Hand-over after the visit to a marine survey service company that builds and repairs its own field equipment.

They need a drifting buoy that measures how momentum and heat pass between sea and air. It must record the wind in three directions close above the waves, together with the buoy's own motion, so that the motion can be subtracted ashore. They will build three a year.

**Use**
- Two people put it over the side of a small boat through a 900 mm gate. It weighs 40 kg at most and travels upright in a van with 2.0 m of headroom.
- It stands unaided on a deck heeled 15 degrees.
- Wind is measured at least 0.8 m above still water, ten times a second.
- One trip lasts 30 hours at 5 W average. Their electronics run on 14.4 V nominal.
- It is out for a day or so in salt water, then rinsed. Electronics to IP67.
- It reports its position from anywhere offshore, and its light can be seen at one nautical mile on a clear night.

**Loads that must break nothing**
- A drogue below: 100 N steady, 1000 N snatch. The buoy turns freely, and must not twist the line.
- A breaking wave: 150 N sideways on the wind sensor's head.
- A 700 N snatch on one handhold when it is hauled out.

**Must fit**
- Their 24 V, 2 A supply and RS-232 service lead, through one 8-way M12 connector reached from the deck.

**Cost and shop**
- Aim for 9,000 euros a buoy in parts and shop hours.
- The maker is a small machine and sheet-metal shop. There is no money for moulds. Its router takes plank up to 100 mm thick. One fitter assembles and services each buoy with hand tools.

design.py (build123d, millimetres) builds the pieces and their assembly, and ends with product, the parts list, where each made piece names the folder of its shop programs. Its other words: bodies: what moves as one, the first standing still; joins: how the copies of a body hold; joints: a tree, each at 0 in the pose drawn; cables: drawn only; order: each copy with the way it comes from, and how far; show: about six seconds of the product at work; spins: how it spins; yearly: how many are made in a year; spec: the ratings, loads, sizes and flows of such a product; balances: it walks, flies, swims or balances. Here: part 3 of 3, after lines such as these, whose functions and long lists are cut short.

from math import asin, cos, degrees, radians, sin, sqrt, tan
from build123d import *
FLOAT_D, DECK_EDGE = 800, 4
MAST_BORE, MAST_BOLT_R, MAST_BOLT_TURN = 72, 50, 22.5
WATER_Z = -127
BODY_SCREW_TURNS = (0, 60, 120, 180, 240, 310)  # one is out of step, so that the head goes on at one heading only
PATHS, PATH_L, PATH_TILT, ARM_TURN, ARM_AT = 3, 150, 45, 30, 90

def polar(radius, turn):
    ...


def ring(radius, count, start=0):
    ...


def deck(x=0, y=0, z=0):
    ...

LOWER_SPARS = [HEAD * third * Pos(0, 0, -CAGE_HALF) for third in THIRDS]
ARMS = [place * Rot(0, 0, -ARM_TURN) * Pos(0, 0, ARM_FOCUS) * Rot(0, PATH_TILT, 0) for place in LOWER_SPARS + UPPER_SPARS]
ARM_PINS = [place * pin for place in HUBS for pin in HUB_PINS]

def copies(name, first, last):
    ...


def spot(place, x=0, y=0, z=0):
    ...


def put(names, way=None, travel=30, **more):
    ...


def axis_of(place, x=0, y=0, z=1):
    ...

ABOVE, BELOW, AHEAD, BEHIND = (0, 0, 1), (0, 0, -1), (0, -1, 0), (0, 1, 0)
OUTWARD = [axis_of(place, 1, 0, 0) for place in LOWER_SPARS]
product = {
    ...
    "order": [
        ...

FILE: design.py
        {"group": "head", "steps": [
            put("Lower hub-1"), put("@frame 1", OUTWARD[0]), put("Upper hub-1", axis_of(LOWER_SPARS[0], -1, 0, 0)), put("@frame 2", OUTWARD[1]), put("@frame 3", OUTWARD[2]),
            *[put(f"Hub pin-{k + 1}", axis_of(place), 15) for k, place in enumerate(ARM_PINS)],
            *[put(f"@arm {k + 1}", axis_of(ARMS[k]), 15) for k in range(2 * PATHS)],
            put("Hub cap-1", ABOVE), put("Stem-1", BELOW), put("Shoulder-1", BELOW), put("Sonic housing-1", BELOW), put(copies("Key pin", 1, 3), OUTWARD[0], 10),
            put("Potting-1", in_place="poured")]},
        {"group": "carrier", "steps": [put("Board carrier-1"), put(copies("Standoff", 9, 12), AHEAD, 15), put("Clinch nut M3-9", BEHIND, 10), put("Grommet-1", ABOVE, 10)]},
        {"group": "anemometer", "steps": [
            put("Sonic base-1"), put("Housing O-ring-1", ABOVE), put("Bulkhead connector-5", BELOW), put("@carrier", ABOVE), put(copies("Unit screw", 9, 10), ABOVE, 15),
            put("@sonic board", BEHIND), put(copies("Board screw", 9, 12), BEHIND),
            put("Sonic desiccant-1", AHEAD), put("Sonic desiccant screw-1", AHEAD), put("@head", ABOVE, 200),
            *[put(f"Housing screw-{k + 1}", (*polar(1, turn), 0)) for k, turn in enumerate(BODY_SCREW_TURNS)],
            put("Test plug-1", BELOW), put("Straight plug-5", BELOW)]},
        put("@anemometer", ABOVE, 60),
        *[put(f"{piece}-{k + 1}", path=[[0, 0, 75], [x, y, 0]]) for k, (x, y) in enumerate(ring(FLOAT_D / 2, 4, MAST_BOLT_TURN)) for piece in ("Mast washer", "Mast bolt")],
    ],
    # It rights itself by its shape from 105 degrees, with 55 N m at most; like any disc buoy it is stable upside down too, so in breaking seas it wants a drogue
    "balances": True,
    "spins": {"axis": [0, 0, 1], "at": list(spot(deck(z=WATER_Z)))},
    "show": [{"light": True, "seconds": 0.4}, {"move": {"spin": 180, "swivel": -180}, "seconds": 2}, {"light": False, "seconds": 0.4},
             {"move": {"spin": 360, "swivel": -360}, "seconds": 2}, {"light": True, "seconds": 0.4}, {"move": {"spin": 300, "swivel": -300}, "seconds": 1}],
    "spec": {"grams": 31000, "size": [FLOAT_D, FLOAT_D, None], "volts": 14.4, "watts": 5, "ip": 67, "run_hours": 30,
             # Loads that must break nothing: a drogue's snatch, a breaking wave on the head, and a snatch on one bar when it is hauled out
             # The float has 600 N in reserve: a drogue pulls about 100 N steadily, and its line, which isn't part of the buoy, needs a weak link of 500 N
             "loads": [{"on": "Swivel eye-1", "newtons": 1000, "way": list(BELOW)}, {"on": "Lower hub-1", "newtons": 150, "way": [1, 0, 0]},
                       {"on": "Deck bar-1", "newtons": 700, "way": list(ABOVE)}]},
}
